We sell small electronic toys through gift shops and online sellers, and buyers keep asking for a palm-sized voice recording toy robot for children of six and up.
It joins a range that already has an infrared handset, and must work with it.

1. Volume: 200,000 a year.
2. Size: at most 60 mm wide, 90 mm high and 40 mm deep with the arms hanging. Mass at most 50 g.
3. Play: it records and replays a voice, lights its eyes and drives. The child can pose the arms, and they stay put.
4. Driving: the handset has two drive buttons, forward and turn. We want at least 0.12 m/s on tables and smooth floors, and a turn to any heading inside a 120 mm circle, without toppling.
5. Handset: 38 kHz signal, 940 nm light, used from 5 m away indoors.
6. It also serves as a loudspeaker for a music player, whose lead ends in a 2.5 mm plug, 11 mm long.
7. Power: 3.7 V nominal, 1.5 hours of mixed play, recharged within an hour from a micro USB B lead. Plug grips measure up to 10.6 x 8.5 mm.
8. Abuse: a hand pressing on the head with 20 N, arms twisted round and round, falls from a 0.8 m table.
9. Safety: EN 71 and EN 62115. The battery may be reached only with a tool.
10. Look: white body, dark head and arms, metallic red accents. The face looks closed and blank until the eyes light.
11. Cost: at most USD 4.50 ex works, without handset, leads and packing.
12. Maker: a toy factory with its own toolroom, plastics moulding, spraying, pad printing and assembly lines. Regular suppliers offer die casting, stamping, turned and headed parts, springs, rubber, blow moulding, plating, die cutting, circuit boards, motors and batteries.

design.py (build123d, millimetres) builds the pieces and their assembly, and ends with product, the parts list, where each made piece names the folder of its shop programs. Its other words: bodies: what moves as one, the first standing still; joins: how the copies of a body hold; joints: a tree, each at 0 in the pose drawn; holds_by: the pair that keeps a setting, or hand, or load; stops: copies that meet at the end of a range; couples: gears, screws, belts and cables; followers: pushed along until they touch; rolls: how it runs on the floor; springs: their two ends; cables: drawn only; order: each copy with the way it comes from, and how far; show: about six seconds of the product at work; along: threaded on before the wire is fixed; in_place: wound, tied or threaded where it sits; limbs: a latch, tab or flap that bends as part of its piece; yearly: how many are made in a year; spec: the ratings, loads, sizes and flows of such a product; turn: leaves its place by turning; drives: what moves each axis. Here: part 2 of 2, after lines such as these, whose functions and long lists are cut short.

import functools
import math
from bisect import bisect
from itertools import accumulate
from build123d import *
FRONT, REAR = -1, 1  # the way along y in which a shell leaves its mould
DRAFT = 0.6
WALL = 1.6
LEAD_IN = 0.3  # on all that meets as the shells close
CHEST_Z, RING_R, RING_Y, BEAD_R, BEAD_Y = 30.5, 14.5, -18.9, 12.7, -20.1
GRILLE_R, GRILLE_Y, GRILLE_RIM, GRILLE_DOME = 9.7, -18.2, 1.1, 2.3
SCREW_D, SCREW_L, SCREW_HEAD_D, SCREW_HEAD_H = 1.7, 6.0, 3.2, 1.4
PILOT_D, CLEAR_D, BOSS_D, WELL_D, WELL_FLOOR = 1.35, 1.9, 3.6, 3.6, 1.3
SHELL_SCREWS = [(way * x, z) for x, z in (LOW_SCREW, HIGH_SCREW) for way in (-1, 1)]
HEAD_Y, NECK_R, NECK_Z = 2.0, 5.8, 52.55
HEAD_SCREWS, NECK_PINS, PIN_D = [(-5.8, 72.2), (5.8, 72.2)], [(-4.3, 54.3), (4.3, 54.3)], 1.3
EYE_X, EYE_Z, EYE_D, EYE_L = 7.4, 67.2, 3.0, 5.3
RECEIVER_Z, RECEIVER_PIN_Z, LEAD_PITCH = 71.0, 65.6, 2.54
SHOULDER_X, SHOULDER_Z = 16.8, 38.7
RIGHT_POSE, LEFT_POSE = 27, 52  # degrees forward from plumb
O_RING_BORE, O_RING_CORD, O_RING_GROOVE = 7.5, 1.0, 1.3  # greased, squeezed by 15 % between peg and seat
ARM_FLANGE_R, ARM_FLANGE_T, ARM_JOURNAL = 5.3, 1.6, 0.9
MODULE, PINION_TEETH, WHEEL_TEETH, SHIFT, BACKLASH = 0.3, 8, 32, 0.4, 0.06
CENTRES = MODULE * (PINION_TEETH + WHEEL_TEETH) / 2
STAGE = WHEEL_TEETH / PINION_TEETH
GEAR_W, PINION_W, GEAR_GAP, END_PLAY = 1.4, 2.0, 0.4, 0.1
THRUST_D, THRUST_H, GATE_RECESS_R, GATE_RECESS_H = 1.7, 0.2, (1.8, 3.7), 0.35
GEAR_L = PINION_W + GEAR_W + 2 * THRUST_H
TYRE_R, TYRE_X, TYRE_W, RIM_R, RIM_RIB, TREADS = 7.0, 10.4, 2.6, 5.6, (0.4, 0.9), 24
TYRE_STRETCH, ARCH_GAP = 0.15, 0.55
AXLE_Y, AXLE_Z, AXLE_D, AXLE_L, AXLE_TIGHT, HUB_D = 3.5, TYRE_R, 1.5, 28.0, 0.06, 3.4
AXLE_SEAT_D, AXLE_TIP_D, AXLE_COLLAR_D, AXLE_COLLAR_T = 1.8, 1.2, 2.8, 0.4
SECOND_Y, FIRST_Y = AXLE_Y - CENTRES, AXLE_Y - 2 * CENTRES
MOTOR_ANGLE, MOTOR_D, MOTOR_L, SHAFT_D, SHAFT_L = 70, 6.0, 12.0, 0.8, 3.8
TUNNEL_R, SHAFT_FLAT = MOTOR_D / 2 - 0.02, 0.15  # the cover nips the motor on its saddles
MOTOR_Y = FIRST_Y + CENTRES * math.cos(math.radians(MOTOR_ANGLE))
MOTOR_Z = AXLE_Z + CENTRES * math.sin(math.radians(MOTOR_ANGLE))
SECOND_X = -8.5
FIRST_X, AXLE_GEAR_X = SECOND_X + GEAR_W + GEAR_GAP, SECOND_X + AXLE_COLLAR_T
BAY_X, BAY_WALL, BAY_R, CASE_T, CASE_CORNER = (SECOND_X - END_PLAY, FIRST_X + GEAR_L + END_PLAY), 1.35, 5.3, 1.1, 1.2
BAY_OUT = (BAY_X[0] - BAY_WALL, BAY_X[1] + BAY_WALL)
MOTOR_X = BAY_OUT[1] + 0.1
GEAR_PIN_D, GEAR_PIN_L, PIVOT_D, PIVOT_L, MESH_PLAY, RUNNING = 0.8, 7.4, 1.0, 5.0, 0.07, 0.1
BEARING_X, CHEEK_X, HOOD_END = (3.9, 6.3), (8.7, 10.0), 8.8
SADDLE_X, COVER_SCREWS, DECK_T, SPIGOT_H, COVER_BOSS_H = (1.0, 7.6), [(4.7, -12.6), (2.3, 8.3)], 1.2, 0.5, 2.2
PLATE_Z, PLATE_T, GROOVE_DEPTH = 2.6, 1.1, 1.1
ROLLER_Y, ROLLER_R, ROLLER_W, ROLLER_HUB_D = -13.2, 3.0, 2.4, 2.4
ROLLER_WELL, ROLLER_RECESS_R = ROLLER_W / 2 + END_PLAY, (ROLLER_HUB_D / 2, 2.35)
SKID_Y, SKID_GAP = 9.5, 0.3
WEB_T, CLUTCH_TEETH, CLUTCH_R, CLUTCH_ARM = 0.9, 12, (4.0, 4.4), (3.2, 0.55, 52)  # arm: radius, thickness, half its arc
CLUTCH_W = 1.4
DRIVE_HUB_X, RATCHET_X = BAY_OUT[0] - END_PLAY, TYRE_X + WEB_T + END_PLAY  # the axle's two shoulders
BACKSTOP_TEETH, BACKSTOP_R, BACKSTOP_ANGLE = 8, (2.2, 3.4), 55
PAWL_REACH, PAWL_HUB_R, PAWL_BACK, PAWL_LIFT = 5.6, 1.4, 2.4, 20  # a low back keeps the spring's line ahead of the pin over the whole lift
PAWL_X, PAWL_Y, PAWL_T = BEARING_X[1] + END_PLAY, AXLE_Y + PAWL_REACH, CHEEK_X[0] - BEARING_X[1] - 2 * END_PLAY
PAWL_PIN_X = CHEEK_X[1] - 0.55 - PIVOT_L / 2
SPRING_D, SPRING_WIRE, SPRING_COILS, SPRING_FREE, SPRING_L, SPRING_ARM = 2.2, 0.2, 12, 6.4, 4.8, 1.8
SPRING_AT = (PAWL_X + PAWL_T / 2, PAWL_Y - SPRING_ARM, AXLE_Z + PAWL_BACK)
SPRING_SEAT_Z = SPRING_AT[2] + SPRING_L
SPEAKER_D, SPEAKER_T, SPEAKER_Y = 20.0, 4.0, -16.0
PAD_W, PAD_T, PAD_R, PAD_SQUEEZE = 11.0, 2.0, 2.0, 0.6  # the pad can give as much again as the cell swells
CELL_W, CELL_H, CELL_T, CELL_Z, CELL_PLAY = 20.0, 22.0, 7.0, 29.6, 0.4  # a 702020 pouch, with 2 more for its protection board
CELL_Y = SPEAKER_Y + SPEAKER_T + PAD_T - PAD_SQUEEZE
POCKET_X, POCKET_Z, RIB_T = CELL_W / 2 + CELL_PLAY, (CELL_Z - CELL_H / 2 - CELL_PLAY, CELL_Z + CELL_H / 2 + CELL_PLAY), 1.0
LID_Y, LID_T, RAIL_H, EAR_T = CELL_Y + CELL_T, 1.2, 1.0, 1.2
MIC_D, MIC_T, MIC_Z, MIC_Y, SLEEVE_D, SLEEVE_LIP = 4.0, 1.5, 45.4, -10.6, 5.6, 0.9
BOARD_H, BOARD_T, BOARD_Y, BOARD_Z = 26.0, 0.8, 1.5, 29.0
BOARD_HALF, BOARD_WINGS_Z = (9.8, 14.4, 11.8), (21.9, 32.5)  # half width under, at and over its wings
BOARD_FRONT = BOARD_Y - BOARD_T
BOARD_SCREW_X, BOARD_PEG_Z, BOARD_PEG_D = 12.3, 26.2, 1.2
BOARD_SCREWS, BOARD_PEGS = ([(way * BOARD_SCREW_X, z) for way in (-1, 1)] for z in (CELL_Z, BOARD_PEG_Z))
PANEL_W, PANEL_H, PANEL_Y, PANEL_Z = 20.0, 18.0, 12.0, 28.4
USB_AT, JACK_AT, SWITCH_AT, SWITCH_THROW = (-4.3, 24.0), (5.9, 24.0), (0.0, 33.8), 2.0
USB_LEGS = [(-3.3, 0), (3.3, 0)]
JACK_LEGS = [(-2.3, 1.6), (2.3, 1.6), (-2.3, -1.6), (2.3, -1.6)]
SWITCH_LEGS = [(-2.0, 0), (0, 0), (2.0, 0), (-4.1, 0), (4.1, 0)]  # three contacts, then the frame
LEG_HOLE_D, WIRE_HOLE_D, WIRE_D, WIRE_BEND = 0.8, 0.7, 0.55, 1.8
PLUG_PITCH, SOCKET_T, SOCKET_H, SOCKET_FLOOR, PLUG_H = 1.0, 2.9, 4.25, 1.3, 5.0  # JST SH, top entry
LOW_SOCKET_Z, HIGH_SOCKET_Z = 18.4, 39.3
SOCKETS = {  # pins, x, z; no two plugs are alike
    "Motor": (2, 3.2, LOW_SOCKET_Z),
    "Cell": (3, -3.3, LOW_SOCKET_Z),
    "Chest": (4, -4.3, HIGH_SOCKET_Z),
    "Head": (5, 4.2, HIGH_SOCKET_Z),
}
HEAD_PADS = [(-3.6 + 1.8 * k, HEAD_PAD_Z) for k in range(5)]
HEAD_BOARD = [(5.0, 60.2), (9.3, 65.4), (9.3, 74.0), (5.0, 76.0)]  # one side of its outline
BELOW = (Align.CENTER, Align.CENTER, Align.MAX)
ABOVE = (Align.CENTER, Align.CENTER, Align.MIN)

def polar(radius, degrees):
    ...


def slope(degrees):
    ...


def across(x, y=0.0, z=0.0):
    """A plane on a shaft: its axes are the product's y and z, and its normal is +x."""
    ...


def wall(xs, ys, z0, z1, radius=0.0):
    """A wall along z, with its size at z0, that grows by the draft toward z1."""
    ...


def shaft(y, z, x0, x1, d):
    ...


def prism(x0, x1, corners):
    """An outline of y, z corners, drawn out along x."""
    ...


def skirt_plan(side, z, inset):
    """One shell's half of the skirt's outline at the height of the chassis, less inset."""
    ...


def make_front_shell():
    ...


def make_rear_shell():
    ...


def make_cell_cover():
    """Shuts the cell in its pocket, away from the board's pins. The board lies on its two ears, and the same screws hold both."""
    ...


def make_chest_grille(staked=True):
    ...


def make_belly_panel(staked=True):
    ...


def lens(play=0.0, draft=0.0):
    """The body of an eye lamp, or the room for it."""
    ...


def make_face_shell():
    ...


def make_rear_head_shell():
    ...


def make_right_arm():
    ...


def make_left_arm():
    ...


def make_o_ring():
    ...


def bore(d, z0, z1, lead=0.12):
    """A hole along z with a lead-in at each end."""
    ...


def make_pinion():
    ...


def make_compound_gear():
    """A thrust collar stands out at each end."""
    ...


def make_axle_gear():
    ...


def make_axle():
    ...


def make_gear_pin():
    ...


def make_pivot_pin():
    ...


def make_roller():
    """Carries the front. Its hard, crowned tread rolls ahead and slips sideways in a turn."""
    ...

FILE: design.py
def rim():
    """A wheel from its inner face outward, with the rib that holds the tyre."""
    high, wide = RIM_RIB
    with BuildPart() as part:
        Cylinder(RIM_R, TYRE_W, align=ABOVE)
        chamfer(part.edges().filter_by(GeomType.CIRCLE), 0.2)
        with Locations((0, 0, TYRE_W / 2)):
            Cylinder(RIM_R + high, wide)
    return part.part


def make_drive_wheel():
    inner, outer = -DRIVE_HUB_X - TYRE_X, AXLE_L / 2 - TYRE_X
    with BuildPart() as part:
        add(rim())
        with Locations((0, 0, WEB_T + 0.2)):
            Cylinder(CLUTCH_R[1], TYRE_W, align=ABOVE, mode=Mode.SUBTRACT)
        with Locations((0, 0, inner)):
            Cylinder(HUB_D / 2, outer - inner, align=ABOVE)
        add(bore(AXLE_D - AXLE_TIGHT, inner, outer, 0.1), mode=Mode.SUBTRACT)
    return part.part


def make_free_wheel():
    inner = BEARING_X[1] + END_PLAY - TYRE_X
    with BuildPart() as part:
        add(rim())
        with BuildSketch(Plane.XY.offset(WEB_T)):  # teeth that the ratchet hub drives
            Polygon(*(polar(r, k * 360 / CLUTCH_TEETH) for k in range(CLUTCH_TEETH) for r in CLUTCH_R[::-1]), align=None)
        extrude(amount=TYRE_W, mode=Mode.SUBTRACT)
        with BuildSketch():  # teeth that the pawl holds
            Polygon(*(polar(r, BACKSTOP_ANGLE + k * 360 / BACKSTOP_TEETH) for k in range(BACKSTOP_TEETH) for r in BACKSTOP_R), align=None)
        extrude(amount=inner + THRUST_H)
        Cylinder(HUB_D / 2, -inner, align=BELOW)  # thrust boss
        add(bore(AXLE_D + RUNNING, inner, WEB_T, 0.2), mode=Mode.SUBTRACT)
    return part.part


def make_ratchet_hub():
    radius, thick, arc = CLUTCH_ARM
    length = AXLE_L / 2 - RATCHET_X
    with BuildSketch() as arm:
        with BuildLine():
            outside = CenterArc((0, 0), radius + thick / 2, -arc - 24, 2 * arc)
            inside = CenterArc((0, 0), radius - thick / 2, -arc - 4, 2 * arc)
            Polyline(outside @ 1, polar(CLUTCH_R[1] - 0.1, arc - 6), polar(CLUTCH_R[1] - 0.04, arc - 0.6), polar(radius + thick / 2, arc - 0.6), inside @ 1)
            Polyline(outside @ 0, polar(1.2, -arc - 42), polar(1.2, -arc + 8), inside @ 0)
        make_face()
    with BuildPart() as part:
        with BuildSketch():
            with PolarLocations(0, 2):
                add(arm.sketch)
        extrude(amount=CLUTCH_W, dir=(0, 0, 1))
        Cylinder(HUB_D / 2, length, align=ABOVE)
        add(bore(AXLE_TIP_D - AXLE_TIGHT, 0, length, 0.1), mode=Mode.SUBTRACT)
    return part.part


def make_pawl():
    """A strut on a steel pin, between two cheeks of the chassis. A spring on the peg on its back lays it in the free wheel's teeth."""
    root, crest = BACKSTOP_R
    face = BACKSTOP_ANGLE - 5  # so far must a tooth pass before the pawl can drop behind it
    corners = [(PAWL_BACK / math.sin(math.radians(face)), face), (root + 0.03, face), (crest + 0.2, face - 35)]
    brow, tip, throat = (Vector(polar(*corner)) - Vector(PAWL_REACH, 0) for corner in corners)
    with BuildPart() as part:
        with BuildSketch():
            Polygon(brow, tip, throat, polar(PAWL_HUB_R - 0.1, 190), polar(PAWL_HUB_R - 0.1, 25), (SPRING_D / 2 + 0.1 - SPRING_ARM, PAWL_BACK), align=None)
            Circle(PAWL_HUB_R)
        extrude(amount=PAWL_T, dir=(0, 0, 1))
        with Locations(Plane((-SPRING_ARM, PAWL_BACK, PAWL_T / 2), x_dir=(0.6, 0, 0.8), z_dir=(0, 1, 0))):
            Cone(SPRING_D / 2 - SPRING_WIRE - 0.1, 0.4, 1.0, align=ABOVE)
        add(bore(PIVOT_D + RUNNING, 0, PAWL_T), mode=Mode.SUBTRACT)
    return part.part


def make_pawl_spring():
    with BuildPart() as part:
        Cylinder(SPRING_D / 2, SPRING_L, align=ABOVE)
        Cylinder(SPRING_D / 2 - SPRING_WIRE, SPRING_L, align=ABOVE, mode=Mode.SUBTRACT)
    return part.part


def make_tyre():
    high, wide = RIM_RIB
    with BuildPart() as part:
        Cylinder(TYRE_R, TYRE_W, align=ABOVE)
        chamfer(part.edges().filter_by(GeomType.CIRCLE), 0.25)
        Cylinder(RIM_R - TYRE_STRETCH, TYRE_W, align=ABOVE, mode=Mode.SUBTRACT)
        with Locations((0, 0, TYRE_W / 2)):
            Cylinder(RIM_R + high - TYRE_STRETCH, wide, mode=Mode.SUBTRACT)
        with PolarLocations(TYRE_R + 0.12, TREADS, start_angle=180 / TREADS):
            Cylinder(0.32, TYRE_W, align=ABOVE, mode=Mode.SUBTRACT)
    return part.part


def gear_bay(xs, radius):
    """The long round trough in which the three gears turn."""
    with BuildPart() as part:
        with BuildSketch(across(xs[0] - 1, SECOND_Y, AXLE_Z)):
            SlotCenterToCenter(2 * CENTRES, 2 * radius)
        extrude(amount=xs[1] - xs[0] + 2)
    return part.part


def gear_room(side):
    """The trough in the chassis (side -1) or its cover (1), less the two ribs that set the compound gears apart."""
    deep, over = AXLE_Z + side * (BAY_R + 0.5), AXLE_Z - side
    with BuildPart() as part:
        add(gear_bay(BAY_X, BAY_R) & wall((BAY_X[0] + 0.06, BAY_X[1] - 0.06), (-20, 20), deep, over))
        add(wall((BAY_X[0] - 1, FIRST_X - END_PLAY), (FIRST_Y - 0.9, FIRST_Y + 0.9), over, deep), mode=Mode.SUBTRACT)
        add(wall((SECOND_X + GEAR_L + END_PLAY, BAY_X[1] + 1), (SECOND_Y, SECOND_Y + 1.3), over, deep), mode=Mode.SUBTRACT)
    return part.part


def case_corner():
    """Takes the front corner off the gear case, where the skirt curves in."""
    x, y = BAY_OUT[0] - 0.5, FIRST_Y - BAY_R - CASE_T - 0.5
    with BuildPart() as part:
        with BuildSketch(Plane.XY.offset(PLATE_Z + PLATE_T)):
            Polygon((x, y), (x + CASE_CORNER + 0.9, y), (x, y + CASE_CORNER + 0.9), align=None)
        extrude(amount=10, dir=(slope(DRAFT), slope(DRAFT), 1))
    return part.part


def shaft_seats():
    """Half-round seats, the same in the chassis and in its cover. The pins are held without play."""
    middle = sum(BAY_X) / 2
    seats = [shaft(y, AXLE_Z, middle - GEAR_PIN_L / 2 - 0.05, middle + GEAR_PIN_L / 2 + 0.05, GEAR_PIN_D) for y in (FIRST_Y, SECOND_Y)]
    seats.append(shaft(AXLE_Y, AXLE_Z, BAY_OUT[0] - 1, BAY_X[0] + 1, AXLE_SEAT_D + MESH_PLAY))
    seats.append(shaft(AXLE_Y, AXLE_Z, BAY_X[1] - 1, BEARING_X[0] - 0.1, AXLE_D + 0.5))
    seats.append(shaft(AXLE_Y, AXLE_Z, BEARING_X[0] - 1, BEARING_X[1] + 1, AXLE_D + RUNNING))
    seats.append(shaft(PAWL_Y, AXLE_Z, PAWL_PIN_X - PIVOT_L / 2 - 0.05, PAWL_PIN_X + PIVOT_L / 2 + 0.05, PIVOT_D))
    return seats


def roller_slot():
    """The roller's pin is pushed up into it, and bears on its round end."""
    x, r = PIVOT_L / 2 + 0.05, PIVOT_D / 2 - 0.01
    sides = [(r, ROLLER_R), (r, PLATE_Z + 0.1), (r + LEAD_IN, PLATE_Z - 0.2), (r + LEAD_IN, 0)]
    corners = [(ROLLER_Y + y, z) for y, z in sides + [(-y, z) for y, z in sides[::-1]]]
    return shaft(ROLLER_Y, ROLLER_R, -x, x, 2 * r) + prism(-x, x, corners)


def make_chassis():
    top, case_r = PLATE_Z + PLATE_T, BAY_R + CASE_T
    with BuildPart() as part:
        for side in (FRONT, REAR):  # the plate, whose rim is chamfered to enter its groove
            levels = ((PLATE_Z, LEAD_IN), (PLATE_Z + LEAD_IN, 0), (top - LEAD_IN, 0), (top, LEAD_IN))
            loft([skirt_plan(side, z, WALL + 0.25 + less) for z, less in levels], ruled=True)
        with BuildSketch(Plane.XY):  # wheel wells
            with Locations(*((way * (TYRE_X + TYRE_W / 2), AXLE_Y) for way in (-1, 1))):
                RectangleRounded(TYRE_W + 0.8, 2 * TYRE_R, 0.5)
            with Locations(*((way * (TYRE_X + TYRE_W + 1.1), AXLE_Y + TYRE_R) for way in (-1, 1))):
                Rectangle(2 * TYRE_W + 3, 4)
            with Locations((BEARING_X[1] - 0.5, AXLE_Y)):  # relief under the whole length of the pawl's teeth
                Rectangle(TYRE_X - BEARING_X[1] + 1, 4.4, align=(Align.MIN, Align.CENTER))
        extrude(amount=AXLE_Z, mode=Mode.SUBTRACT)
        add(wall(BAY_OUT, (FIRST_Y - case_r, AXLE_Y + case_r), AXLE_Z, top - 0.3, radius=0.8))
        add(case_corner(), mode=Mode.SUBTRACT)
        add(gear_bay(BAY_OUT, case_r) & wall((BAY_OUT[0] + 0.2, BAY_OUT[1] - 0.2), (-20, 20), 0, top - 0.5))
        add(wall(BEARING_X, (AXLE_Y - 2.6, PAWL_Y + 1.7), AXLE_Z, top - 0.5, radius=0.5))
        add(wall((CHEEK_X[0], CHEEK_X[1] - 0.05), (PAWL_Y - 1.6, PAWL_Y + 1.6), AXLE_Z, top - 0.3, radius=0.4))
        add(wall((-PIVOT_L / 2 - 0.2, PIVOT_L / 2 + 1), (ROLLER_Y - 1.3, ROLLER_Y + 1.3), ROLLER_R + 1.7, top - 0.3))  # over the roller's pin
        add(wall((-ROLLER_WELL, ROLLER_WELL), (-22, ROLLER_Y + ROLLER_R + 0.5), 0, AXLE_Z, radius=0.4), mode=Mode.SUBTRACT)
        add(roller_slot(), mode=Mode.SUBTRACT)
        for x in SADDLE_X:
            add(wall((x - 0.5, x + 0.5), (MOTOR_Y - 2.8, MOTOR_Y + 2.8), MOTOR_Z - 1.6, top - 0.3))
        add(shaft(MOTOR_Y, MOTOR_Z, MOTOR_X, MOTOR_X + MOTOR_L, MOTOR_D + 0.04), mode=Mode.SUBTRACT)
        stop = MOTOR_X + MOTOR_L + 0.15
        add(wall((stop, stop + 1.1), (MOTOR_Y - 1.8, MOTOR_Y + 1.8), MOTOR_Z - 1.2, top - 0.3))
        for x, y in COVER_SCREWS:
            with Locations((x, y, top - 0.3)):
                Cone(BOSS_D / 2 + 0.05, BOSS_D / 2, AXLE_Z + SPIGOT_H - top + 0.3, align=ABOVE)
        with BuildSketch(Plane((0, SKID_Y, 0), x_dir=(1, 0, 0), z_dir=(0, -1, 0))):  # the rear skid only limits rocking
            with BuildLine():
                nose = TangentArc((0, SKID_GAP), (1.3, SKID_GAP + 1.1), tangent=(1, 0))
                Polyline(nose @ 1, (1.55, PLATE_Z + 0.2), (0, PLATE_Z + 0.2), nose @ 0)
            make_face()
        revolve(axis=Axis((0, SKID_Y, 0), (0, 0, 1)))
        add(gear_room(-1), mode=Mode.SUBTRACT)
        add(shaft_seats(), mode=Mode.SUBTRACT)
        for x, y in COVER_SCREWS:
            with Locations((x, y, PLATE_Z)):
                Cone(PILOT_D / 2 - 0.05, PILOT_D / 2, AXLE_Z + SPIGOT_H - PLATE_Z, align=ABOVE, mode=Mode.SUBTRACT)
    return part.part


def tunnel(xs, radius, bottom):
    """A round-topped tunnel over the motor's axis, open downward."""
    with BuildPart() as part:
        with BuildSketch(across(xs[0] - 1, MOTOR_Y, MOTOR_Z)):
            with BuildLine():
                roof = CenterArc((0, 0), radius, 1, 178)
                foot = radius + (MOTOR_Z - bottom) * slope(1)
                Polyline(roof @ 1, (-foot, bottom - MOTOR_Z), (foot, bottom - MOTOR_Z), roof @ 0)
            make_face()
        extrude(amount=xs[1] - xs[0] + 2, dir=(1, 0, 0))
        add(wall(xs, (-20, 20), MOTOR_Z + radius + 0.1, bottom - 0.1), mode=Mode.INTERSECT)
    return part.part


def pawl_hood():
    (x, y, _), r, rear = SPRING_AT, SPRING_D / 2 + 1.0, PAWL_Y + 1.6
    eaves, ridge = SPRING_SEAT_Z - 2.0, SPRING_SEAT_Z + 0.9
    outline = [(y - 3.1, AXLE_Z), (rear, AXLE_Z), (rear - 0.1, eaves), (y + r, ridge), (y - r, ridge), (y - 3.0, eaves)]
    return prism(0, TYRE_X, outline) & wall((x - r - 0.2, CHEEK_X[1] - 0.1), (0, 20), ridge + 0.1, AXLE_Z - 0.1)


def pawl_rooms():
    """The room in the hood, which narrows to a seat for the spring, and the arch over the free wheel's teeth."""
    (x, y, _), r, rear = SPRING_AT, SPRING_D / 2 + 0.1, PAWL_Y + 2.6
    seat, eaves = SPRING_SEAT_Z, SPRING_SEAT_Z - 2.4
    outline = [(y - 2.1, AXLE_Z - 1), (rear, AXLE_Z - 1), (rear, eaves - 1.2), (y + 2.4, eaves - 0.2), (y + r + 0.1, seat - 0.7), (y + r, seat),
               (y - r, seat), (y - r - 0.1, seat - 0.7), (y - 2.0, eaves)]
    return [prism(0, TYRE_X, outline) & wall((x - r, x + r), (0, 20), seat + 0.1, AXLE_Z - 1.1),
            shaft(AXLE_Y, AXLE_Z, BEARING_X[1] + 0.05, TYRE_X, 2 * BACKSTOP_R[1] + 0.9)]


def make_gearbox_cover():
    case_r, hood_r, deck = BAY_R + CASE_T, MOTOR_D / 2 + 1.1, AXLE_Z + DECK_T
    pinion_x = MOTOR_X - SHAFT_L - 0.5
    with BuildPart() as part:
        add(gear_bay(BAY_OUT, case_r) & wall((BAY_OUT[0] + 0.07, BAY_OUT[1] - 0.07), (-20, 20), AXLE_Z + case_r + 0.5, AXLE_Z))
        add(case_corner(), mode=Mode.SUBTRACT)
        add(tunnel((pinion_x - 1.1, HOOD_END), hood_r, AXLE_Z))
        add(wall((BAY_OUT[1] - 1, BEARING_X[1] - 0.1), (FIRST_Y - case_r + 0.3, PAWL_Y + 1.8), deck, AXLE_Z, radius=0.8))
        add(shaft(AXLE_Y, AXLE_Z, BAY_OUT[1] - 1, BEARING_X[1] - 0.15, 3.9))
        add(pawl_hood())
        for x, y in COVER_SCREWS:
            with Locations((x, y, AXLE_Z)):
                Cylinder(BOSS_D / 2 + 1.0, COVER_BOSS_H, align=ABOVE)
        split(bisect_by=Plane.XY.offset(AXLE_Z))
        add(gear_room(1), mode=Mode.SUBTRACT)
        add(pawl_rooms(), mode=Mode.SUBTRACT)
        add(tunnel((BAY_OUT[1] + 0.05, HOOD_END + 1), TUNNEL_R, AXLE_Z - 1), mode=Mode.SUBTRACT)
        add(tunnel((pinion_x, BAY_X[1] - 0.1), MOTOR_D / 2 - 0.1, AXLE_Z - 1), mode=Mode.SUBTRACT)
        add(tunnel((BAY_X[1] - 1, MOTOR_X + 1), SHAFT_D, AXLE_Z - 1), mode=Mode.SUBTRACT)
        add(shaft_seats(), mode=Mode.SUBTRACT)
        for x, y in COVER_SCREWS:
            with Locations((x, y, AXLE_Z)):
                Cylinder(BOSS_D / 2 + 0.04, SPIGOT_H, align=ABOVE, mode=Mode.SUBTRACT)
                Cylinder(CLEAR_D / 2, 3, align=ABOVE, mode=Mode.SUBTRACT)
    return part.part


def make_motor():
    with BuildPart() as part:
        Cylinder(MOTOR_D / 2, MOTOR_L, align=BELOW)
        chamfer(part.edges().filter_by(GeomType.CIRCLE), 0.2)
        Cylinder(SHAFT_D / 2 + 0.02, MOTOR_L - 2, align=BELOW, mode=Mode.SUBTRACT)
        with Locations((0, 0, -1.5)):
            Cylinder(MOTOR_D / 2 - 0.4, MOTOR_L - 4.5, align=BELOW, mode=Mode.SUBTRACT)
    return part.part


def make_motor_rotor():
    with BuildPart() as part:
        with Locations((0, 0, SHAFT_L)):
            Cylinder(SHAFT_D / 2, SHAFT_L + MOTOR_L - 2.1, align=BELOW)
        with Locations((0, SHAFT_D / 2 - SHAFT_FLAT, SHAFT_L)):
            Box(SHAFT_D, SHAFT_D, PINION_W + 0.4, align=(Align.CENTER, Align.MIN, Align.MAX), mode=Mode.SUBTRACT)
        with Locations((0, 0, -1.6)):
            Cylinder(MOTOR_D / 2 - 0.6, MOTOR_L - 4.7, align=BELOW)
    return part.part


# Electrics. The boards' z is the product's -y.


def on_board(spots):
    return [(x, z - BOARD_Z) for x, z in spots]


def legs(at, offsets):
    return [(at[0] + dx, at[1] + dz) for dx, dz in offsets]


def main_board_outline():
    levels = (BOARD_Z - BOARD_H / 2, *BOARD_WINGS_Z, BOARD_Z + BOARD_H / 2)
    edge = [(half, z) for k, half in enumerate(BOARD_HALF) for z in levels[k:k + 2]]
    with BuildSketch() as outline:
        Polygon(*on_board(edge + [(-x, z) for x, z in edge[::-1]]), align=None)
        fillet(outline.vertices(), 0.8)
    return outline.sketch


def make_main_board():
    with BuildPart() as part:
        with BuildSketch():
            add(main_board_outline())
            with Locations(*on_board(BOARD_SCREWS)):
                Circle(CLEAR_D / 2, mode=Mode.SUBTRACT)
            with Locations(*on_board(legs(USB_AT, USB_LEGS) + legs(JACK_AT, JACK_LEGS) + legs(SWITCH_AT, SWITCH_LEGS))):
                Circle(LEG_HOLE_D / 2, mode=Mode.SUBTRACT)
            with Locations(*on_board(BOARD_PEGS)):
                Circle(BOARD_PEG_D / 2 + 0.05, mode=Mode.SUBTRACT)
        extrude(amount=BOARD_T)
    return part.part


def on_head_board(spots):
    return [(x, z - EYE_Z) for x, z in spots]


def head_board_outline():
    with BuildSketch() as outline:
        Polygon(*on_head_board(HEAD_BOARD + [(-x, z) for x, z in HEAD_BOARD[::-1]]), align=None)
        fillet(outline.vertices(), 0.8)
    return outline.sketch


def make_head_board():
    leads = [(way * EYE_X, EYE_Z + up * LEAD_PITCH / 2) for way in (-1, 1) for up in (-1, 1)]
    leads += [(k * LEAD_PITCH, RECEIVER_PIN_Z) for k in (-1, 0, 1)]
    with BuildPart() as part:
        with BuildSketch():
            add(head_board_outline())
            with Locations(*on_head_board(HEAD_SCREWS)):
                Circle(CLEAR_D / 2, mode=Mode.SUBTRACT)
            with Locations(*on_head_board(leads)):
                Circle(LEG_HOLE_D / 2, mode=Mode.SUBTRACT)
            with Locations(*on_head_board(HEAD_PADS)):
                Circle(WIRE_HOLE_D / 2, mode=Mode.SUBTRACT)
        extrude(amount=BOARD_T)
    return part.part


def make_eye_lamp():  # seated on the board, it shines through the closed, tinted face
    lead = BOARD_T + 0.8
    with BuildPart() as part:
        add(lens())
        with GridLocations(0, LEAD_PITCH, 1, 2):
            Box(0.45, 0.4, lead, align=BELOW)
    return part.part


def make_receiver():
    drop = RECEIVER_Z - RECEIVER_PIN_Z
    with BuildPart() as part:
        Box(5.0, 7.0, 2.8, align=ABOVE)
        with Locations((0, 0.6, 2.8)):
            Sphere(2.0, arc_size1=0, align=ABOVE)
        with Locations(*((k * LEAD_PITCH, -drop - 0.2, 1.4) for k in (-1, 0, 1))):
            Box(0.45, drop - 3.2, 0.4, align=(Align.CENTER, Align.MIN, Align.MAX))
            Box(0.45, 0.4, 3.0, align=(Align.CENTER, Align.MIN, Align.MAX))
    return part.part


def solder_legs(offsets):
    return [Solid.make_cylinder(0.32, BOARD_T + 0.7, Plane((x, y, 0), z_dir=(0, 0, -1))) for x, y in offsets]


def make_usb_socket():  # micro USB B: mouth 6.9 x 1.85
    high = PANEL_Y - BOARD_Y - 0.5
    with BuildPart() as part:
        with BuildSketch():
            RectangleRounded(7.5, 2.5, 0.6)
        extrude(amount=high)
        with BuildSketch(Plane.XY.offset(high)):
            Polygon((-3.45, 0.92), (-3.45, -0.2), (-2.7, -0.93), (2.7, -0.93), (3.45, -0.2), (3.45, 0.92), align=None)
            with Locations((0, 0.3)):
                Rectangle(5.0, 0.6, mode=Mode.SUBTRACT)
        extrude(amount=-3.8, mode=Mode.SUBTRACT)
        add(solder_legs(USB_LEGS))
    return part.part


def make_audio_jack():  # takes a 2.5 mm plug, 11 long
    high = PANEL_Y - BOARD_Y + 1
    with BuildPart() as part:
        Box(6.0, 5.6, high - 2.6, align=ABOVE)
        Cylinder(2.0, high, align=ABOVE)
        with Locations((0, 0, high)):
            Cylinder(1.3, 11.1, align=BELOW, mode=Mode.SUBTRACT)
        add(solder_legs(JACK_LEGS))
    return part.part


def make_switch():
    with BuildPart() as part:
        Box(8.6, 4.4, 4.7, align=ABOVE)
        with Locations((0, 0, 2.2)):
            Box(4.0 + SWITCH_THROW, 3.1, 2.0, align=ABOVE, mode=Mode.SUBTRACT)
            Box(2.1 + SWITCH_THROW, 2.1, 3.0, align=ABOVE, mode=Mode.SUBTRACT)
        add(solder_legs(SWITCH_LEGS))
    return part.part


def make_switch_lever():
    with BuildPart() as part:
        with Locations((0, 0, 2.2)):
            Box(4.0, 3.0, 1.95, align=ABOVE)
            Box(2.0, 2.0, 9.5, align=ABOVE)
        chamfer(part.edges().group_by(Axis.Z)[-1], 0.3)
    return part.part


def plug_nose(pins, less=0.0):
    """The section that enters a JST SH socket; its two ribs let it in one way only."""
    wide = pins * PLUG_PITCH + 0.8 - less
    with BuildSketch() as nose:
        Rectangle(wide, 1.5 - less)
        with GridLocations(wide - 0.5, 0, 2, 1), Locations((0, 0.7)):
            Rectangle(0.5, 0.8)
    return nose.sketch


def socket(name):
    pins = SOCKETS[name][0]
    with BuildPart() as part:
        Box(pins * PLUG_PITCH + 2, SOCKET_T, SOCKET_H, align=ABOVE)
        extrude(Pos(0, 0, SOCKET_FLOOR) * plug_nose(pins, 0.02), SOCKET_H, dir=(0, 0, 1), mode=Mode.SUBTRACT)
    return part.part


def plug(name):
    pins, nose = SOCKETS[name][0], SOCKET_H - SOCKET_FLOOR
    with BuildPart() as part:
        extrude(plug_nose(pins), nose, dir=(0, 0, 1))
        with Locations((0, 0, nose)):
            Box(pins * PLUG_PITCH + 1, SOCKET_T - 0.1, PLUG_H - nose, align=ABOVE)
    return part.part


def make_motor_socket():
    return socket("Motor")


def make_motor_plug():
    return plug("Motor")


def make_cell_socket():
    return socket("Cell")


def make_cell_plug():
    return plug("Cell")


def make_chest_socket():
    return socket("Chest")


def make_chest_plug():
    return plug("Chest")


def make_head_socket():
    return socket("Head")


def make_head_plug():
    return plug("Head")


def make_speaker():
    with BuildPart() as part:
        with BuildSketch(Plane.XZ):
            r = SPEAKER_D / 2
            Polygon((0, 0.5), (4, 1.2), (r - 1.2, 0.5), (r - 1.2, 0), (r, 0), (r, 2.2), (6.2, 2.2), (6.0, SPEAKER_T), (0, SPEAKER_T), align=None)
        revolve(axis=Axis.Z)
    return part.part


def make_foam_pad():
    with BuildPart() as part:
        with BuildSketch():
            RectangleRounded(PAD_W, PAD_W, PAD_R)
        extrude(amount=PAD_T)
    return part.part


def make_cell():
    with BuildPart() as part:
        Box(CELL_W, CELL_H, CELL_T, align=ABOVE)
        fillet(part.edges().filter_by(Axis.Y), 1.5)
    return part.part


def make_microphone():
    with BuildPart() as part:
        Cylinder(MIC_D / 2, MIC_T, align=ABOVE)
        chamfer(part.edges().sort_by(Axis.Z)[0], 0.15)
    return part.part


def make_microphone_sleeve():
    with BuildPart() as part:
        Cylinder(SLEEVE_D / 2, SLEEVE_LIP + MIC_T, align=ABOVE)
        chamfer(part.edges().sort_by(Axis.Z)[0], 0.3)
        Cylinder(1.2, SLEEVE_LIP, align=ABOVE, mode=Mode.SUBTRACT)
        with Locations((0, 0, SLEEVE_LIP)):
            Cylinder(MIC_D / 2 - 0.1, MIC_T, align=ABOVE, mode=Mode.SUBTRACT)
    return part.part


def make_screw():
    with BuildPart() as part:
        with BuildSketch(Plane.XZ):
            r, head_r = SCREW_D / 2, SCREW_HEAD_D / 2
            Polygon((0, -SCREW_L), (0.15, -SCREW_L), (r, 1.36 - SCREW_L), (r, 0), (head_r, 0), (head_r, 0.8), (1.1, SCREW_HEAD_H), (0, SCREW_HEAD_H), align=None)
        revolve(axis=Axis.Z)
        with Locations((0, 0, SCREW_HEAD_H)):
            Box(1.7, 0.4, 0.7, align=BELOW, mode=Mode.SUBTRACT)
            Box(0.4, 1.7, 0.7, align=BELOW, mode=Mode.SUBTRACT)
    return part.part


# Places


def facing(way, x, y, z):
    """A piece's z along y, and its y up."""
    return Plane((x, y, z), x_dir=(-way, 0, 0), z_dir=(0, way, 0)).location


def on_shaft(x, y, z=AXLE_Z, turn=0.0):
    return across(x, y, z).location * Rot(0, 0, turn)


def shoulder(way, pose):
    down, forward = polar(1, pose)
    return Plane((way * SHOULDER_X, 0, SHOULDER_Z), x_dir=(0, -forward, -down), z_dir=(way, 0, 0)).location


def on_socket(name, height=0.0):
    """The upper and the lower sockets stand with their keys toward the board's edges."""
    _, x, z = SOCKETS[name]
    return facing(REAR, x, BOARD_Y + height, z) * Rot(0, 0, 0 if z > BOARD_Z else 180)


HUB_PLACE = on_shaft(RATCHET_X, AXLE_Y, turn=-CLUTCH_ARM[2])

if __name__ == "__main__":
    gear, gear_pin, tyre, screw, lamp = make_compound_gear(), make_gear_pin(), make_tyre(), make_screw(), make_eye_lamp()
    o_ring, pivot_pin, half_tooth = make_o_ring(), make_pivot_pin(), 180 / PINION_TEETH
    outward, rotor_turn = Rot(0, 180, 0), half_tooth + (STAGE + 1) * MOTOR_ANGLE
    assembly = Compound(children=[
        Location() * make_front_shell(),  # Front shell-1
        Location() * make_rear_shell(),  # Rear shell-1
        facing(FRONT, 0, GRILLE_Y, CHEST_Z) * make_chest_grille(),  # Chest grille-1
        Location() * make_belly_panel(),  # Belly panel-1
        Location() * make_face_shell(),  # Face shell-1
        Location() * make_rear_head_shell(),  # Rear head shell-1
        shoulder(-1, RIGHT_POSE) * make_right_arm(),  # Right arm-1
        shoulder(1, LEFT_POSE) * make_left_arm(),  # Left arm-1
        *[on_shaft(way * (SHOULDER_X - ARM_JOURNAL - O_RING_GROOVE / 2), 0, SHOULDER_Z) * o_ring for way in (-1, 1)],  # O-ring
        Location() * make_chassis(),  # Chassis-1
        Location() * make_gearbox_cover(),  # Gearbox cover-1
        on_shaft(MOTOR_X, MOTOR_Y, MOTOR_Z) * outward * make_motor(),  # Motor-1
        on_shaft(MOTOR_X, MOTOR_Y, MOTOR_Z, rotor_turn) * outward * make_motor_rotor(),  # Motor rotor-1
        on_shaft(MOTOR_X - SHAFT_L, MOTOR_Y, MOTOR_Z, rotor_turn) * make_pinion(),  # Pinion-1
        on_shaft(FIRST_X, FIRST_Y, turn=half_tooth) * gear,  # Compound gear-1
        on_shaft(SECOND_X, SECOND_Y, turn=half_tooth) * gear,  # Compound gear-2
        *[on_shaft(sum(BAY_X) / 2, y) * gear_pin for y in (FIRST_Y, SECOND_Y)],  # Gear pin
        on_shaft(0, AXLE_Y) * make_axle(),  # Axle-1
        on_shaft(AXLE_GEAR_X, AXLE_Y) * make_axle_gear(),  # Axle gear-1
        on_shaft(-TYRE_X, AXLE_Y) * outward * make_drive_wheel(),  # Drive wheel-1
        on_shaft(TYRE_X, AXLE_Y) * make_free_wheel(),  # Free wheel-1
        HUB_PLACE * make_ratchet_hub(),  # Ratchet hub-1
        on_shaft(PAWL_X, PAWL_Y) * make_pawl(),  # Pawl-1
        Location(SPRING_AT) * make_pawl_spring(),  # Pawl spring-1
        on_shaft(0, ROLLER_Y, ROLLER_R) * make_roller(),  # Roller-1
        *[place * pivot_pin for place in (on_shaft(PAWL_PIN_X, PAWL_Y), on_shaft(0, ROLLER_Y, ROLLER_R))],  # Pivot pin
        *[on_shaft(x, AXLE_Y) * tyre for x in (-TYRE_X - TYRE_W, TYRE_X)],  # Tyre
        facing(FRONT, 0, BOARD_Y, BOARD_Z) * make_main_board(),  # Main board-1
        facing(REAR, USB_AT[0], BOARD_Y, USB_AT[1]) * make_usb_socket(),  # USB socket-1
        facing(REAR, JACK_AT[0], BOARD_Y, JACK_AT[1]) * make_audio_jack(),  # Audio jack-1
        facing(REAR, SWITCH_AT[0], BOARD_Y, SWITCH_AT[1]) * make_switch(),  # Switch-1
        facing(REAR, SWITCH_AT[0] + SWITCH_THROW / 2, BOARD_Y, SWITCH_AT[1]) * make_switch_lever(),  # Switch lever-1
        on_socket("Motor") * make_motor_socket(),  # Motor socket-1
        on_socket("Motor", SOCKET_FLOOR) * make_motor_plug(),  # Motor plug-1
        on_socket("Cell") * make_cell_socket(),  # Cell socket-1
        on_socket("Cell", SOCKET_FLOOR) * make_cell_plug(),  # Cell plug-1
        on_socket("Chest") * make_chest_socket(),  # Chest socket-1
        on_socket("Chest", SOCKET_FLOOR) * make_chest_plug(),  # Chest plug-1
        on_socket("Head") * make_head_socket(),  # Head socket-1
        on_socket("Head", SOCKET_FLOOR) * make_head_plug(),  # Head plug-1
        facing(FRONT, 0, HEAD_Y, EYE_Z) * make_head_board(),  # Head board-1
        *[facing(FRONT, way * EYE_X, HEAD_Y - BOARD_T, EYE_Z) * lamp for way in (-1, 1)],  # Eye lamp
        facing(FRONT, 0, HEAD_Y - BOARD_T, RECEIVER_Z) * make_receiver(),  # Receiver-1
        facing(REAR, 0, SPEAKER_Y, CHEST_Z) * make_speaker(),  # Speaker-1

        facing(REAR, 0, SPEAKER_Y + SPEAKER_T, CHEST_Z) * make_foam_pad(),  # Foam pad-1
        facing(REAR, 0, CELL_Y, CELL_Z) * make_cell(),  # Cell-1
        Location() * make_cell_cover(),  # Cell cover-1
        facing(REAR, 0, MIC_Y, MIC_Z) * make_microphone_sleeve(),  # Microphone sleeve-1
        facing(REAR, 0, MIC_Y + SLEEVE_LIP, MIC_Z) * make_microphone(),  # Microphone-1
        *[Pos(x, y, AXLE_Z + COVER_BOSS_H) * screw for x, y in COVER_SCREWS],  # Screw
        *[facing(REAR, x, BOARD_Y, z) * screw for x, z in BOARD_SCREWS],  # Screw
        *[facing(REAR, x, WELL_FLOOR, z) * screw for x, z in SHELL_SCREWS],  # Screw
        *[facing(REAR, x, HEAD_Y + WELL_FLOOR, z) * screw for x, z in HEAD_SCREWS],  # Screw
    ])


def wire(colour, *through):
    return {"d": WIRE_D, "finish": f"{colour} plastic", "through": [["frame", list(at), list(way)] for at, way in through]}


def into_plug(name, k):
    """The loop by which a lead comes round the board's edge into place k of its plug. It has the slack to lift the plug out."""
    pins, x, z = SOCKETS[name]
    x, y, edge = x + (k - (pins - 1) / 2) * PLUG_PITCH, BOARD_Y + SOCKET_FLOOR + PLUG_H, 1 if z > BOARD_Z else -1
    return [((x, y, z + 2 * edge * WIRE_BEND), BACKWARD), ((x, y + WIRE_BEND, z + edge * WIRE_BEND), (0, 0, -edge)), ((x, y, z), FORWARD)]


MOTOR_END, CELL_LEAD_Z, UNDER_BOARD, OVER_BOARD = MOTOR_X + MOTOR_L, POCKET_Z[0] + 1.3, LOW_SOCKET_Z - 2 * WIRE_BEND, HIGH_SOCKET_Z + 2 * WIRE_BEND
BACKWARD, FORWARD, DOWN, UP, LEFTWARD, RIGHTWARD = (0, 1, 0), (0, -1, 0), (0, 0, -1), (0, 0, 1), (1, 0, 0), (-1, 0, 0)
X_AXIS, PAWL_AT = [1, 0, 0], [PAWL_X, PAWL_Y, AXLE_Z]


def moulded(folder, material, finish, **more):
    return {"folder": folder, "material": material, "finish": finish, **more}


def put(*copies, way=None, travel=20):
    return {"put": list(copies), **({"from": list(way), "travel": travel} if way else {})}


MOTOR = "coreless motor 6 x 12, D-cut shaft 0.8, 3.7 V, 30 ohm, 0.06 A running, 0.12 A stalled"
SWITCH = "slide switch SS-12D07, SPDT 0.5 A, lever 7 long"

product = {
    "name": "Voice recording toy robot",
    "yearly": 200000,
    "pieces": {
        "Front shell": moulded("front_shell", "ABS", "#eef1f6 plastic"),
        "Rear shell": moulded("rear_shell", "ABS", "#eef1f6 plastic"),
        "Chest grille": moulded("chest_grille", "ABS", "#c8141e paint", set=True),
        "Belly panel": moulded("belly_panel", "ABS", "#c8141e paint", set=True),
        # both head shells are clear PC with a smoke dye that passes 940 nm; the rear one is frosted inside
        "Face shell": moulded("face_shell", "PC", "#1c1b20 clear plastic"),
        "Rear head shell": moulded("rear_head_shell", "PC", "#2a292e plastic"),
        "Right arm": moulded("right_arm", "ABS", "#202126 plastic"),
        "Left arm": moulded("left_arm", "ABS", "#202126 plastic"),
        "Chassis": moulded("chassis", "ABS", "#eef1f6 plastic"),
        "Gearbox cover": moulded("gearbox_cover", "ABS", "#eef1f6 plastic"),
        "Cell cover": moulded("cell_cover", "ABS", "#eef1f6 plastic"),
        "Pinion": moulded("pinion", "PA6", "white plastic"),
        "Compound gear": moulded("compound_gear", "PA6", "white plastic"),
        "Axle gear": moulded("axle_gear", "acetal (POM)", "white plastic"),
        "Ratchet hub": moulded("ratchet_hub", "PA6", "white plastic"),
        "Pawl": moulded("pawl", "acetal (POM)", "white plastic"),
        "Drive wheel": moulded("drive_wheel", "acetal (POM)", "dark grey plastic"),
        "Free wheel": moulded("free_wheel", "acetal (POM)", "dark grey plastic"),
        "Roller": moulded("roller", "acetal (POM)", "dark grey plastic"),
        "Tyre": moulded("tyre", "TPE", "black rubber"),
        "Microphone sleeve": moulded("microphone_sleeve", "silicone", "black rubber"),
        "Axle": {"folder": "axle", "material": "cold-heading steel C10C", "finish": "nickel"},
        "Gear pin": {"folder": "gear_pin", "material": "cold-heading steel C10C", "finish": "nickel"},
        "Pivot pin": {"folder": "pivot_pin", "material": "cold-heading steel C10C", "finish": "nickel"},
        "Pawl spring": {"folder": "pawl_spring", "material": "stainless steel 304", "finish": "stainless steel"},
        "Foam pad": {"folder": "foam_pad", "material": "foam", "finish": "black foam"},
        "Main board": {"folder": "main_board", "material": "FR4", "finish": "green plastic"},
        "Head board": {"folder": "head_board", "material": "FR4", "finish": "black plastic"},
        "Motor": {"bought": MOTOR, "finish": "steel", "material": "steel", "grams": 1.1},
        "Motor rotor": {"bought": MOTOR, "finish": "steel", "material": "steel", "grams": 0.3},
        "Cell": {"bought": "high-rate lithium polymer cell 702020, 3.7 V 180 mAh, charge 2C, discharge 15C, with protection board and 10k NTC thermistor, three leads",
                 "finish": "aluminium", "grams": 4.5},
        "Speaker": {"bought": "speaker 20 x 4, 8 ohm 0.5 W", "finish": "zinc steel", "grams": 2.4},
        "Microphone": {"bought": "electret microphone 4 x 1.5, 2 V 0.5 mA", "finish": "aluminium", "grams": 0.1},
        "Eye lamp": {"bought": "blue LED, 3 mm round without flange, 3 V 20 mA", "finish": "#19a8ff plastic", "grams": 0.1},
        "Receiver": {"bought": "infrared receiver module TSOP38238, 38 kHz, 3.3 V", "finish": "black plastic", "grams": 0.3},
        "USB socket": {"bought": "micro USB B socket, vertical, 10 high, 5 V 1 A", "finish": "nickel", "grams": 0.4},
        "Audio jack": {"bought": "2.5 mm stereo jack socket, vertical", "finish": "black plastic", "grams": 0.5},
        "Switch": {"bought": SWITCH, "finish": "nickel", "grams": 0.35},
        "Switch lever": {"bought": SWITCH, "finish": "black plastic", "grams": 0.08},
        **{f"{name} socket": {"bought": f"JST SH socket BM0{pins}B-SRSS-TB, {pins} pins, 1 A", "finish": "white plastic", "grams": 0.02 * (pins + 1)} for name, (pins, _, _) in SOCKETS.items()},
        **{f"{name} plug": {"bought": f"JST SH plug SHR-0{pins}V-S, {pins} crimped contacts, 1 A", "finish": "white plastic", "grams": 0.01 * (pins + 1)} for name, (pins, _, _) in SOCKETS.items()},
        "O-ring": {"bought": "ORING 7.5x1"},
        "Screw": {"bought": "TAPPING 1.7x6"},
    },
    "bodies": {
        "frame": ["Front shell-1"],
        "axle": ["Axle-1", "Axle gear-1", "Drive wheel-1", "Tyre-1", "Ratchet hub-1"],
        "free wheel": ["Free wheel-1", "Tyre-2"],
        "pawl": ["Pawl-1"],
        "roller": ["Roller-1"],
        "second gear": ["Compound gear-2"],
        "first gear": ["Compound gear-1"],
        "rotor": ["Motor rotor-1", "Pinion-1"],
        "right arm": ["Right arm-1", "O-ring-1"],
        "left arm": ["Left arm-1", "O-ring-2"],
        "switch lever": ["Switch lever-1"],
    },
    "joins": [
        ["Chest grille-1", "Front shell-1", "stake"],
        ["Belly panel-1", "Front shell-1", "stake"],
        ["Motor-1", "Chassis-1", "glue"],  # the cover sets its place; a dab in each saddle keeps it from turning
        ["Speaker-1", "Front shell-1", "glue"],
        ["Foam pad-1", "Speaker-1", "glue"],  # the pad is double-sided tape
        ["Microphone sleeve-1", "Front shell-1", "press"],
        ["Microphone-1", "Microphone sleeve-1", "press"],
        *[[part, "Main board-1", "solder"] for part in ("USB socket-1", "Audio jack-1", "Switch-1")],
        *[[f"{name} socket-1", "Main board-1", "solder"] for name in SOCKETS],
        *[[f"{name} plug-1", f"{name} socket-1", "press"] for name in SOCKETS],
        *[[part, "Head board-1", "solder"] for part in ("Eye lamp-1", "Eye lamp-2", "Receiver-1")],
        ["Pinion-1", "Motor rotor-1", "press"],
        *[[part, "Axle-1", "press"] for part in ("Axle gear-1", "Drive wheel-1", "Ratchet hub-1")],
        ["Tyre-1", "Drive wheel-1", "press"],  # the tyres are stretched over the rib
        ["Tyre-2", "Free wheel-1", "press"],
    ],
    "joints": [
        {"name": "axle", "type": "hinge", "on": "frame", "moves": "axle", "at": [0, AXLE_Y, AXLE_Z], "axis": X_AXIS},
        # it runs on the axle, on the same line as the axle runs in the frame
        {"name": "free wheel", "type": "hinge", "on": "frame", "moves": "free wheel", "at": [TYRE_X, AXLE_Y, AXLE_Z], "axis": X_AXIS},
        {"name": "pawl", "type": "hinge", "on": "frame", "moves": "pawl", "at": PAWL_AT, "axis": [-1, 0, 0], "range": [0, PAWL_LIFT]},
        {"name": "roller", "type": "hinge", "on": "frame", "moves": "roller", "at": [0, ROLLER_Y, ROLLER_R], "axis": X_AXIS},
        {"name": "second gear", "type": "hinge", "on": "frame", "moves": "second gear", "at": [sum(BAY_X) / 2, SECOND_Y, AXLE_Z], "axis": X_AXIS},
        {"name": "first gear", "type": "hinge", "on": "frame", "moves": "first gear", "at": [sum(BAY_X) / 2, FIRST_Y, AXLE_Z], "axis": X_AXIS},
        {"name": "rotor", "type": "hinge", "on": "frame", "moves": "rotor", "at": [MOTOR_X, MOTOR_Y, MOTOR_Z], "axis": X_AXIS},
        # the arms turn all round, so that no stop can load their pegs
        *[{"name": f"{side} shoulder", "type": "hinge", "on": "frame", "moves": f"{side} arm", "at": [way * (SHOULDER_X - 1), 0, SHOULDER_Z], "axis": [-1, 0, 0],
           "holds_by": [ring, "Rear shell-1"]}  # both shells squeeze the ring
          for side, way, ring in (("right", -1, "O-ring-1"), ("left", 1, "O-ring-2"))],
        {"name": "power switch", "type": "slide", "on": "frame", "moves": "switch lever", "at": [SWITCH_AT[0], BOARD_Y + 3, SWITCH_AT[1]], "axis": [-1, 0, 0],
         "range": [0, SWITCH_THROW], "holds_by": ["Switch lever-1", "Switch-1"]},
    ],
    "stops": [
        *[{"joint": "power switch", "at": end, "between": ["Switch lever-1", "Switch-1"]} for end in (0, SWITCH_THROW)],
    ],
    "couples": [
        {"follows": "second gear", "drive": "axle", "ratio": -STAGE, "between": ["Compound gear-2", "Axle gear-1"]},
        {"follows": "first gear", "drive": "second gear", "ratio": -STAGE, "between": ["Compound gear-1", "Compound gear-2"]},
        {"follows": "rotor", "drive": "first gear", "ratio": -STAGE, "between": ["Pinion-1", "Compound gear-1"]},
    ],
    "limbs": [{"name": f"click {k + 1}", "of": "Ratchet hub-1", "box": [[min(way * 1.9, way * 5), -4, -0.1], [max(way * 1.9, way * 5), 4, 1.7]],
               "at": list((HUB_PLACE * Pos(*polar(way * CLUTCH_ARM[0], -CLUTCH_ARM[2]), 0.7)).position), "axis": X_AXIS, "range": [0, 12]} for k, way in enumerate((1, -1))],
    "followers": [
        {"joint": "pawl", "between": ["Pawl-1", "Free wheel-1"], "toward": -1},
        *[{"joint": f"click {k}", "between": ["Ratchet hub-1", "Free wheel-1"], "toward": -1} for k in (1, 2)],
    ],
    "springs": [{"copy": "Pawl spring-1", "from": ["pawl", list(SPRING_AT)], "to": ["frame", [*SPRING_AT[:2], SPRING_SEAT_Z]]}],
    # 12,000 rpm, set by pulse width and reached in 0.3 s, through 64 to 1; the motor gives 0.055 mN m running and 0.14 stalled, and the gears pass 73 %
    "drives": [{"joint": "axle", "by": ["Motor-1", "Motor rotor-1"], "rated": 0.0025, "peak": 0.0065, "speed": 1125}],
    # Ahead, the ratchet hub carries the free wheel along. Backward, its arms click over, the pawl holds the free wheel, and the
    # robot turns about it, at less than 0.9 turns a second, as the turn button has a lower pulse width. Only the straight run is given here
    "rolls": {"along": [0, -1, 0], "wheels": [["axle", "Tyre-1"], ["free wheel", "Tyre-2"], ["roller", "Roller-1"]], "driven_by": "axle"},
    # Rails: USB 5 V 0.3 A to the charger, which gives the 2C cell 0.28 A (1.6C) while its thermistor reads 2 to 44 C. Cell 3.7 V, 0.65 A at
    # most, through the slide switch, which cuts every load, to a rail with a 5.1 V clamp. That feeds the motor bridge, the amplifier,
    # the eye lamps, a 3.3 V 30 mA regulator for controller, flash and receiver, and a 3.0 V 1 mA regulator for the microphone stage.
    # Motor (0.12 A stalled): bridge, 2-pin plug. Cell and thermistor: 3-pin plug. Speaker (0.45 A at its peaks; bridged amplifier, yellow
    # pair) and microphone (transistor stage and converter, green and black): 4-pin plug. Lamps (MOSFET) and receiver: 5-pin plug, through the neck.
    # All that is wired lies in the front shell, so the rear shell comes off free. Plugs bear 1 A, and their 32 AWG leads 0.7 A.
    "cables": [
        *[wire(colour, ((x, LID_Y, CELL_LEAD_Z), BACKWARD), ((x, LID_Y + WIRE_BEND, CELL_LEAD_Z - WIRE_BEND), DOWN),
               ((x - 0.3, LID_Y + 2 * WIRE_BEND + 0.4, UNDER_BOARD), BACKWARD), *into_plug("Cell", k))
          for k, colour in enumerate(("red", "black", "white")) for x in [SOCKETS["Cell"][1] + k * PLUG_PITCH]],
        *[wire(colour, ((MOTOR_END, MOTOR_Y + 0.4 - 0.8 * k, MOTOR_Z + 1.2 - 0.8 * k), LEFTWARD), ((MOTOR_END + 2.1 + 0.7 * k, MOTOR_Y + 2.6, MOTOR_Z + 1.7 - 0.8 * k), (0, 1, 0.2)),
               ((MOTOR_END - 0.2, -1.6 + 0.7 * k, UNDER_BOARD), RIGHTWARD), ((5.2 + 0.7 * k, -1.6 + 0.7 * k, UNDER_BOARD), RIGHTWARD),
               ((2.7 + k, 1.2, UNDER_BOARD), BACKWARD), *into_plug("Motor", k))
          for k, colour in enumerate(("red", "blue"))],
        *[wire("yellow", ((x, SPEAKER_Y + 2.2, CHEST_Z + 6.6), (0, 0.7, 0.7)), ((x, CELL_Y - 1.7, POCKET_Z[1] - 1.4), UP),
               ((x, CELL_Y + 0.4, POCKET_Z[1] + 0.7), BACKWARD), ((x, BOARD_FRONT - 1, OVER_BOARD), BACKWARD), *into_plug("Chest", k))
          for k, x in enumerate((-5.4, -4.4))],
        *[wire(colour, ((1.6 * k - 0.8, MIC_Y + SLEEVE_LIP + MIC_T, MIC_Z), BACKWARD), ((k - 3.4, BOARD_Y, OVER_BOARD + 0.2), BACKWARD), *into_plug("Chest", k + 2))
          for k, colour in enumerate(("black", "green"))],
        *[wire(colour, ((x, HEAD_Y, z), BACKWARD), ((0.8 * x, HEAD_Y + 2.2, z - 2.4), (-0.1 * x, 0, -1)), ((0.45 * x, HEAD_Y + 1.6, NECK_Z + 2.5), DOWN),
               ((0.45 * x, HEAD_Y + 1.6, NECK_Z - 3.2), DOWN), ((0.5 * x + 2.6, HEAD_Y + 2.2, OVER_BOARD + 2.2), (0.5, 0.3, -0.8)), *into_plug("Head", k))
          for k, (colour, (x, z)) in enumerate(zip(("white", "black", "orange", "blue", "red"), HEAD_PADS))],
    ],
    "order": [
        {"group": "motor", "steps": [put("Motor-1", "Motor rotor-1"), put("Pinion-1", way=RIGHTWARD, travel=5)]},
        {"group": "drive wheel", "steps": [put("Drive wheel-1"), put("Tyre-1", way=RIGHTWARD, travel=6)]},
        {"group": "free wheel", "steps": [put("Free wheel-1"), put("Tyre-2", way=LEFTWARD, travel=6)]},
        {"group": "axle", "steps": [put("Axle-1"), put("Axle gear-1", way=LEFTWARD, travel=24), put("@drive wheel", way=RIGHTWARD, travel=8),
                                    put("@free wheel", way=LEFTWARD, travel=10), put("Ratchet hub-1", way=LEFTWARD, travel=6)]},
        *[{"group": f"gear {k}", "steps": [put(f"Gear pin-{k}"), put(f"Compound gear-{k}", way=LEFTWARD, travel=8)]} for k in (1, 2)],
        {"group": "train", "steps": [put("@axle"), put("@gear 2", way=FORWARD, travel=10), put("@gear 1", way=FORWARD, travel=10)]},
        *[{"group": name.lower(), "steps": [put(f"{name}-1"), put(f"Pivot pin-{k}", way=LEFTWARD, travel=8)]} for k, name in ((1, "Pawl"), (2, "Roller"))],
        {"group": "drive", "steps": [put("Chassis-1"), put("@roller", way=DOWN, travel=10), put("@train", way=UP), put("@motor", way=UP),
                                     {**put("@pawl", way=UP), "turn": {"at": PAWL_AT, "axis": [-1, 0, 0], "angle": PAWL_LIFT}},
                                     put("Pawl spring-1", way=UP), put("Gearbox cover-1", way=UP), put("Screw-1", "Screw-2", way=UP)]},
        {"group": "head board", "steps": [put("Head board-1"), put("Eye lamp-1", "Eye lamp-2", "Receiver-1", way=FORWARD, travel=8)]},
        {"group": "head", "steps": [put("Face shell-1"), put("@head board", way=BACKWARD), put("Rear head shell-1", way=BACKWARD),
                                    put("Screw-9", "Screw-10", way=BACKWARD)]},
        {"group": "main board", "steps": [put("Main board-1"), put(*(f"{name} socket-1" for name in SOCKETS), way=BACKWARD, travel=6),
                                          put("USB socket-1", "Audio jack-1", way=BACKWARD, travel=6), put("Switch-1", "Switch lever-1", way=BACKWARD, travel=6)]},
        {"group": "microphone", "steps": [put("Microphone sleeve-1"), put("Microphone-1", way=BACKWARD, travel=5)]},
        *[{"group": f"{side} arm", "steps": [put(f"{side.title()} arm-1"), {"put": [ring], "in_place": "opened"}]}  # stretched over the flange
          for side, ring in (("right", "O-ring-1"), ("left", "O-ring-2"))],
        put("Front shell-1"),  # it lies face down in a nest, which also cradles the head and the hands
        put("Chest grille-1", "Belly panel-1", way=FORWARD, travel=10),
        put("Speaker-1", "@microphone", way=BACKWARD),
        put("Foam pad-1", way=BACKWARD),
        put("Cell-1", way=BACKWARD),
        put("Cell cover-1", way=BACKWARD),
        put("@drive", way=BACKWARD, travel=30),
        put("@head", way=BACKWARD),
        put("@right arm", "@left arm", way=BACKWARD, travel=40),
        put("@main board", way=BACKWARD),
        put("Screw-3", "Screw-4", way=BACKWARD),
        put("Motor plug-1", "Chest plug-1", "Head plug-1", way=BACKWARD, travel=6),
        put("Cell plug-1", way=BACKWARD, travel=6),
        put("Rear shell-1", way=BACKWARD, travel=25),
        put("Screw-5", "Screw-6", "Screw-7", "Screw-8", way=BACKWARD),
    ],
    "show": [
        {"move": {"power switch": SWITCH_THROW}, "seconds": 0.4},
        {"light": True, "seconds": 0.6},
        {"move": {"axle": 720}, "seconds": 2, "steady": True},
        {"move": {"right shoulder": 60, "left shoulder": -45}, "seconds": 1},
        {"move": {"right shoulder": 0, "left shoulder": 0}, "seconds": 1},
    ],
    "spec": {
        "size": [None, None, 80],
        "grams": 35,
        "volts": 3.7,
        "run_hours": 1.5,
    },
}
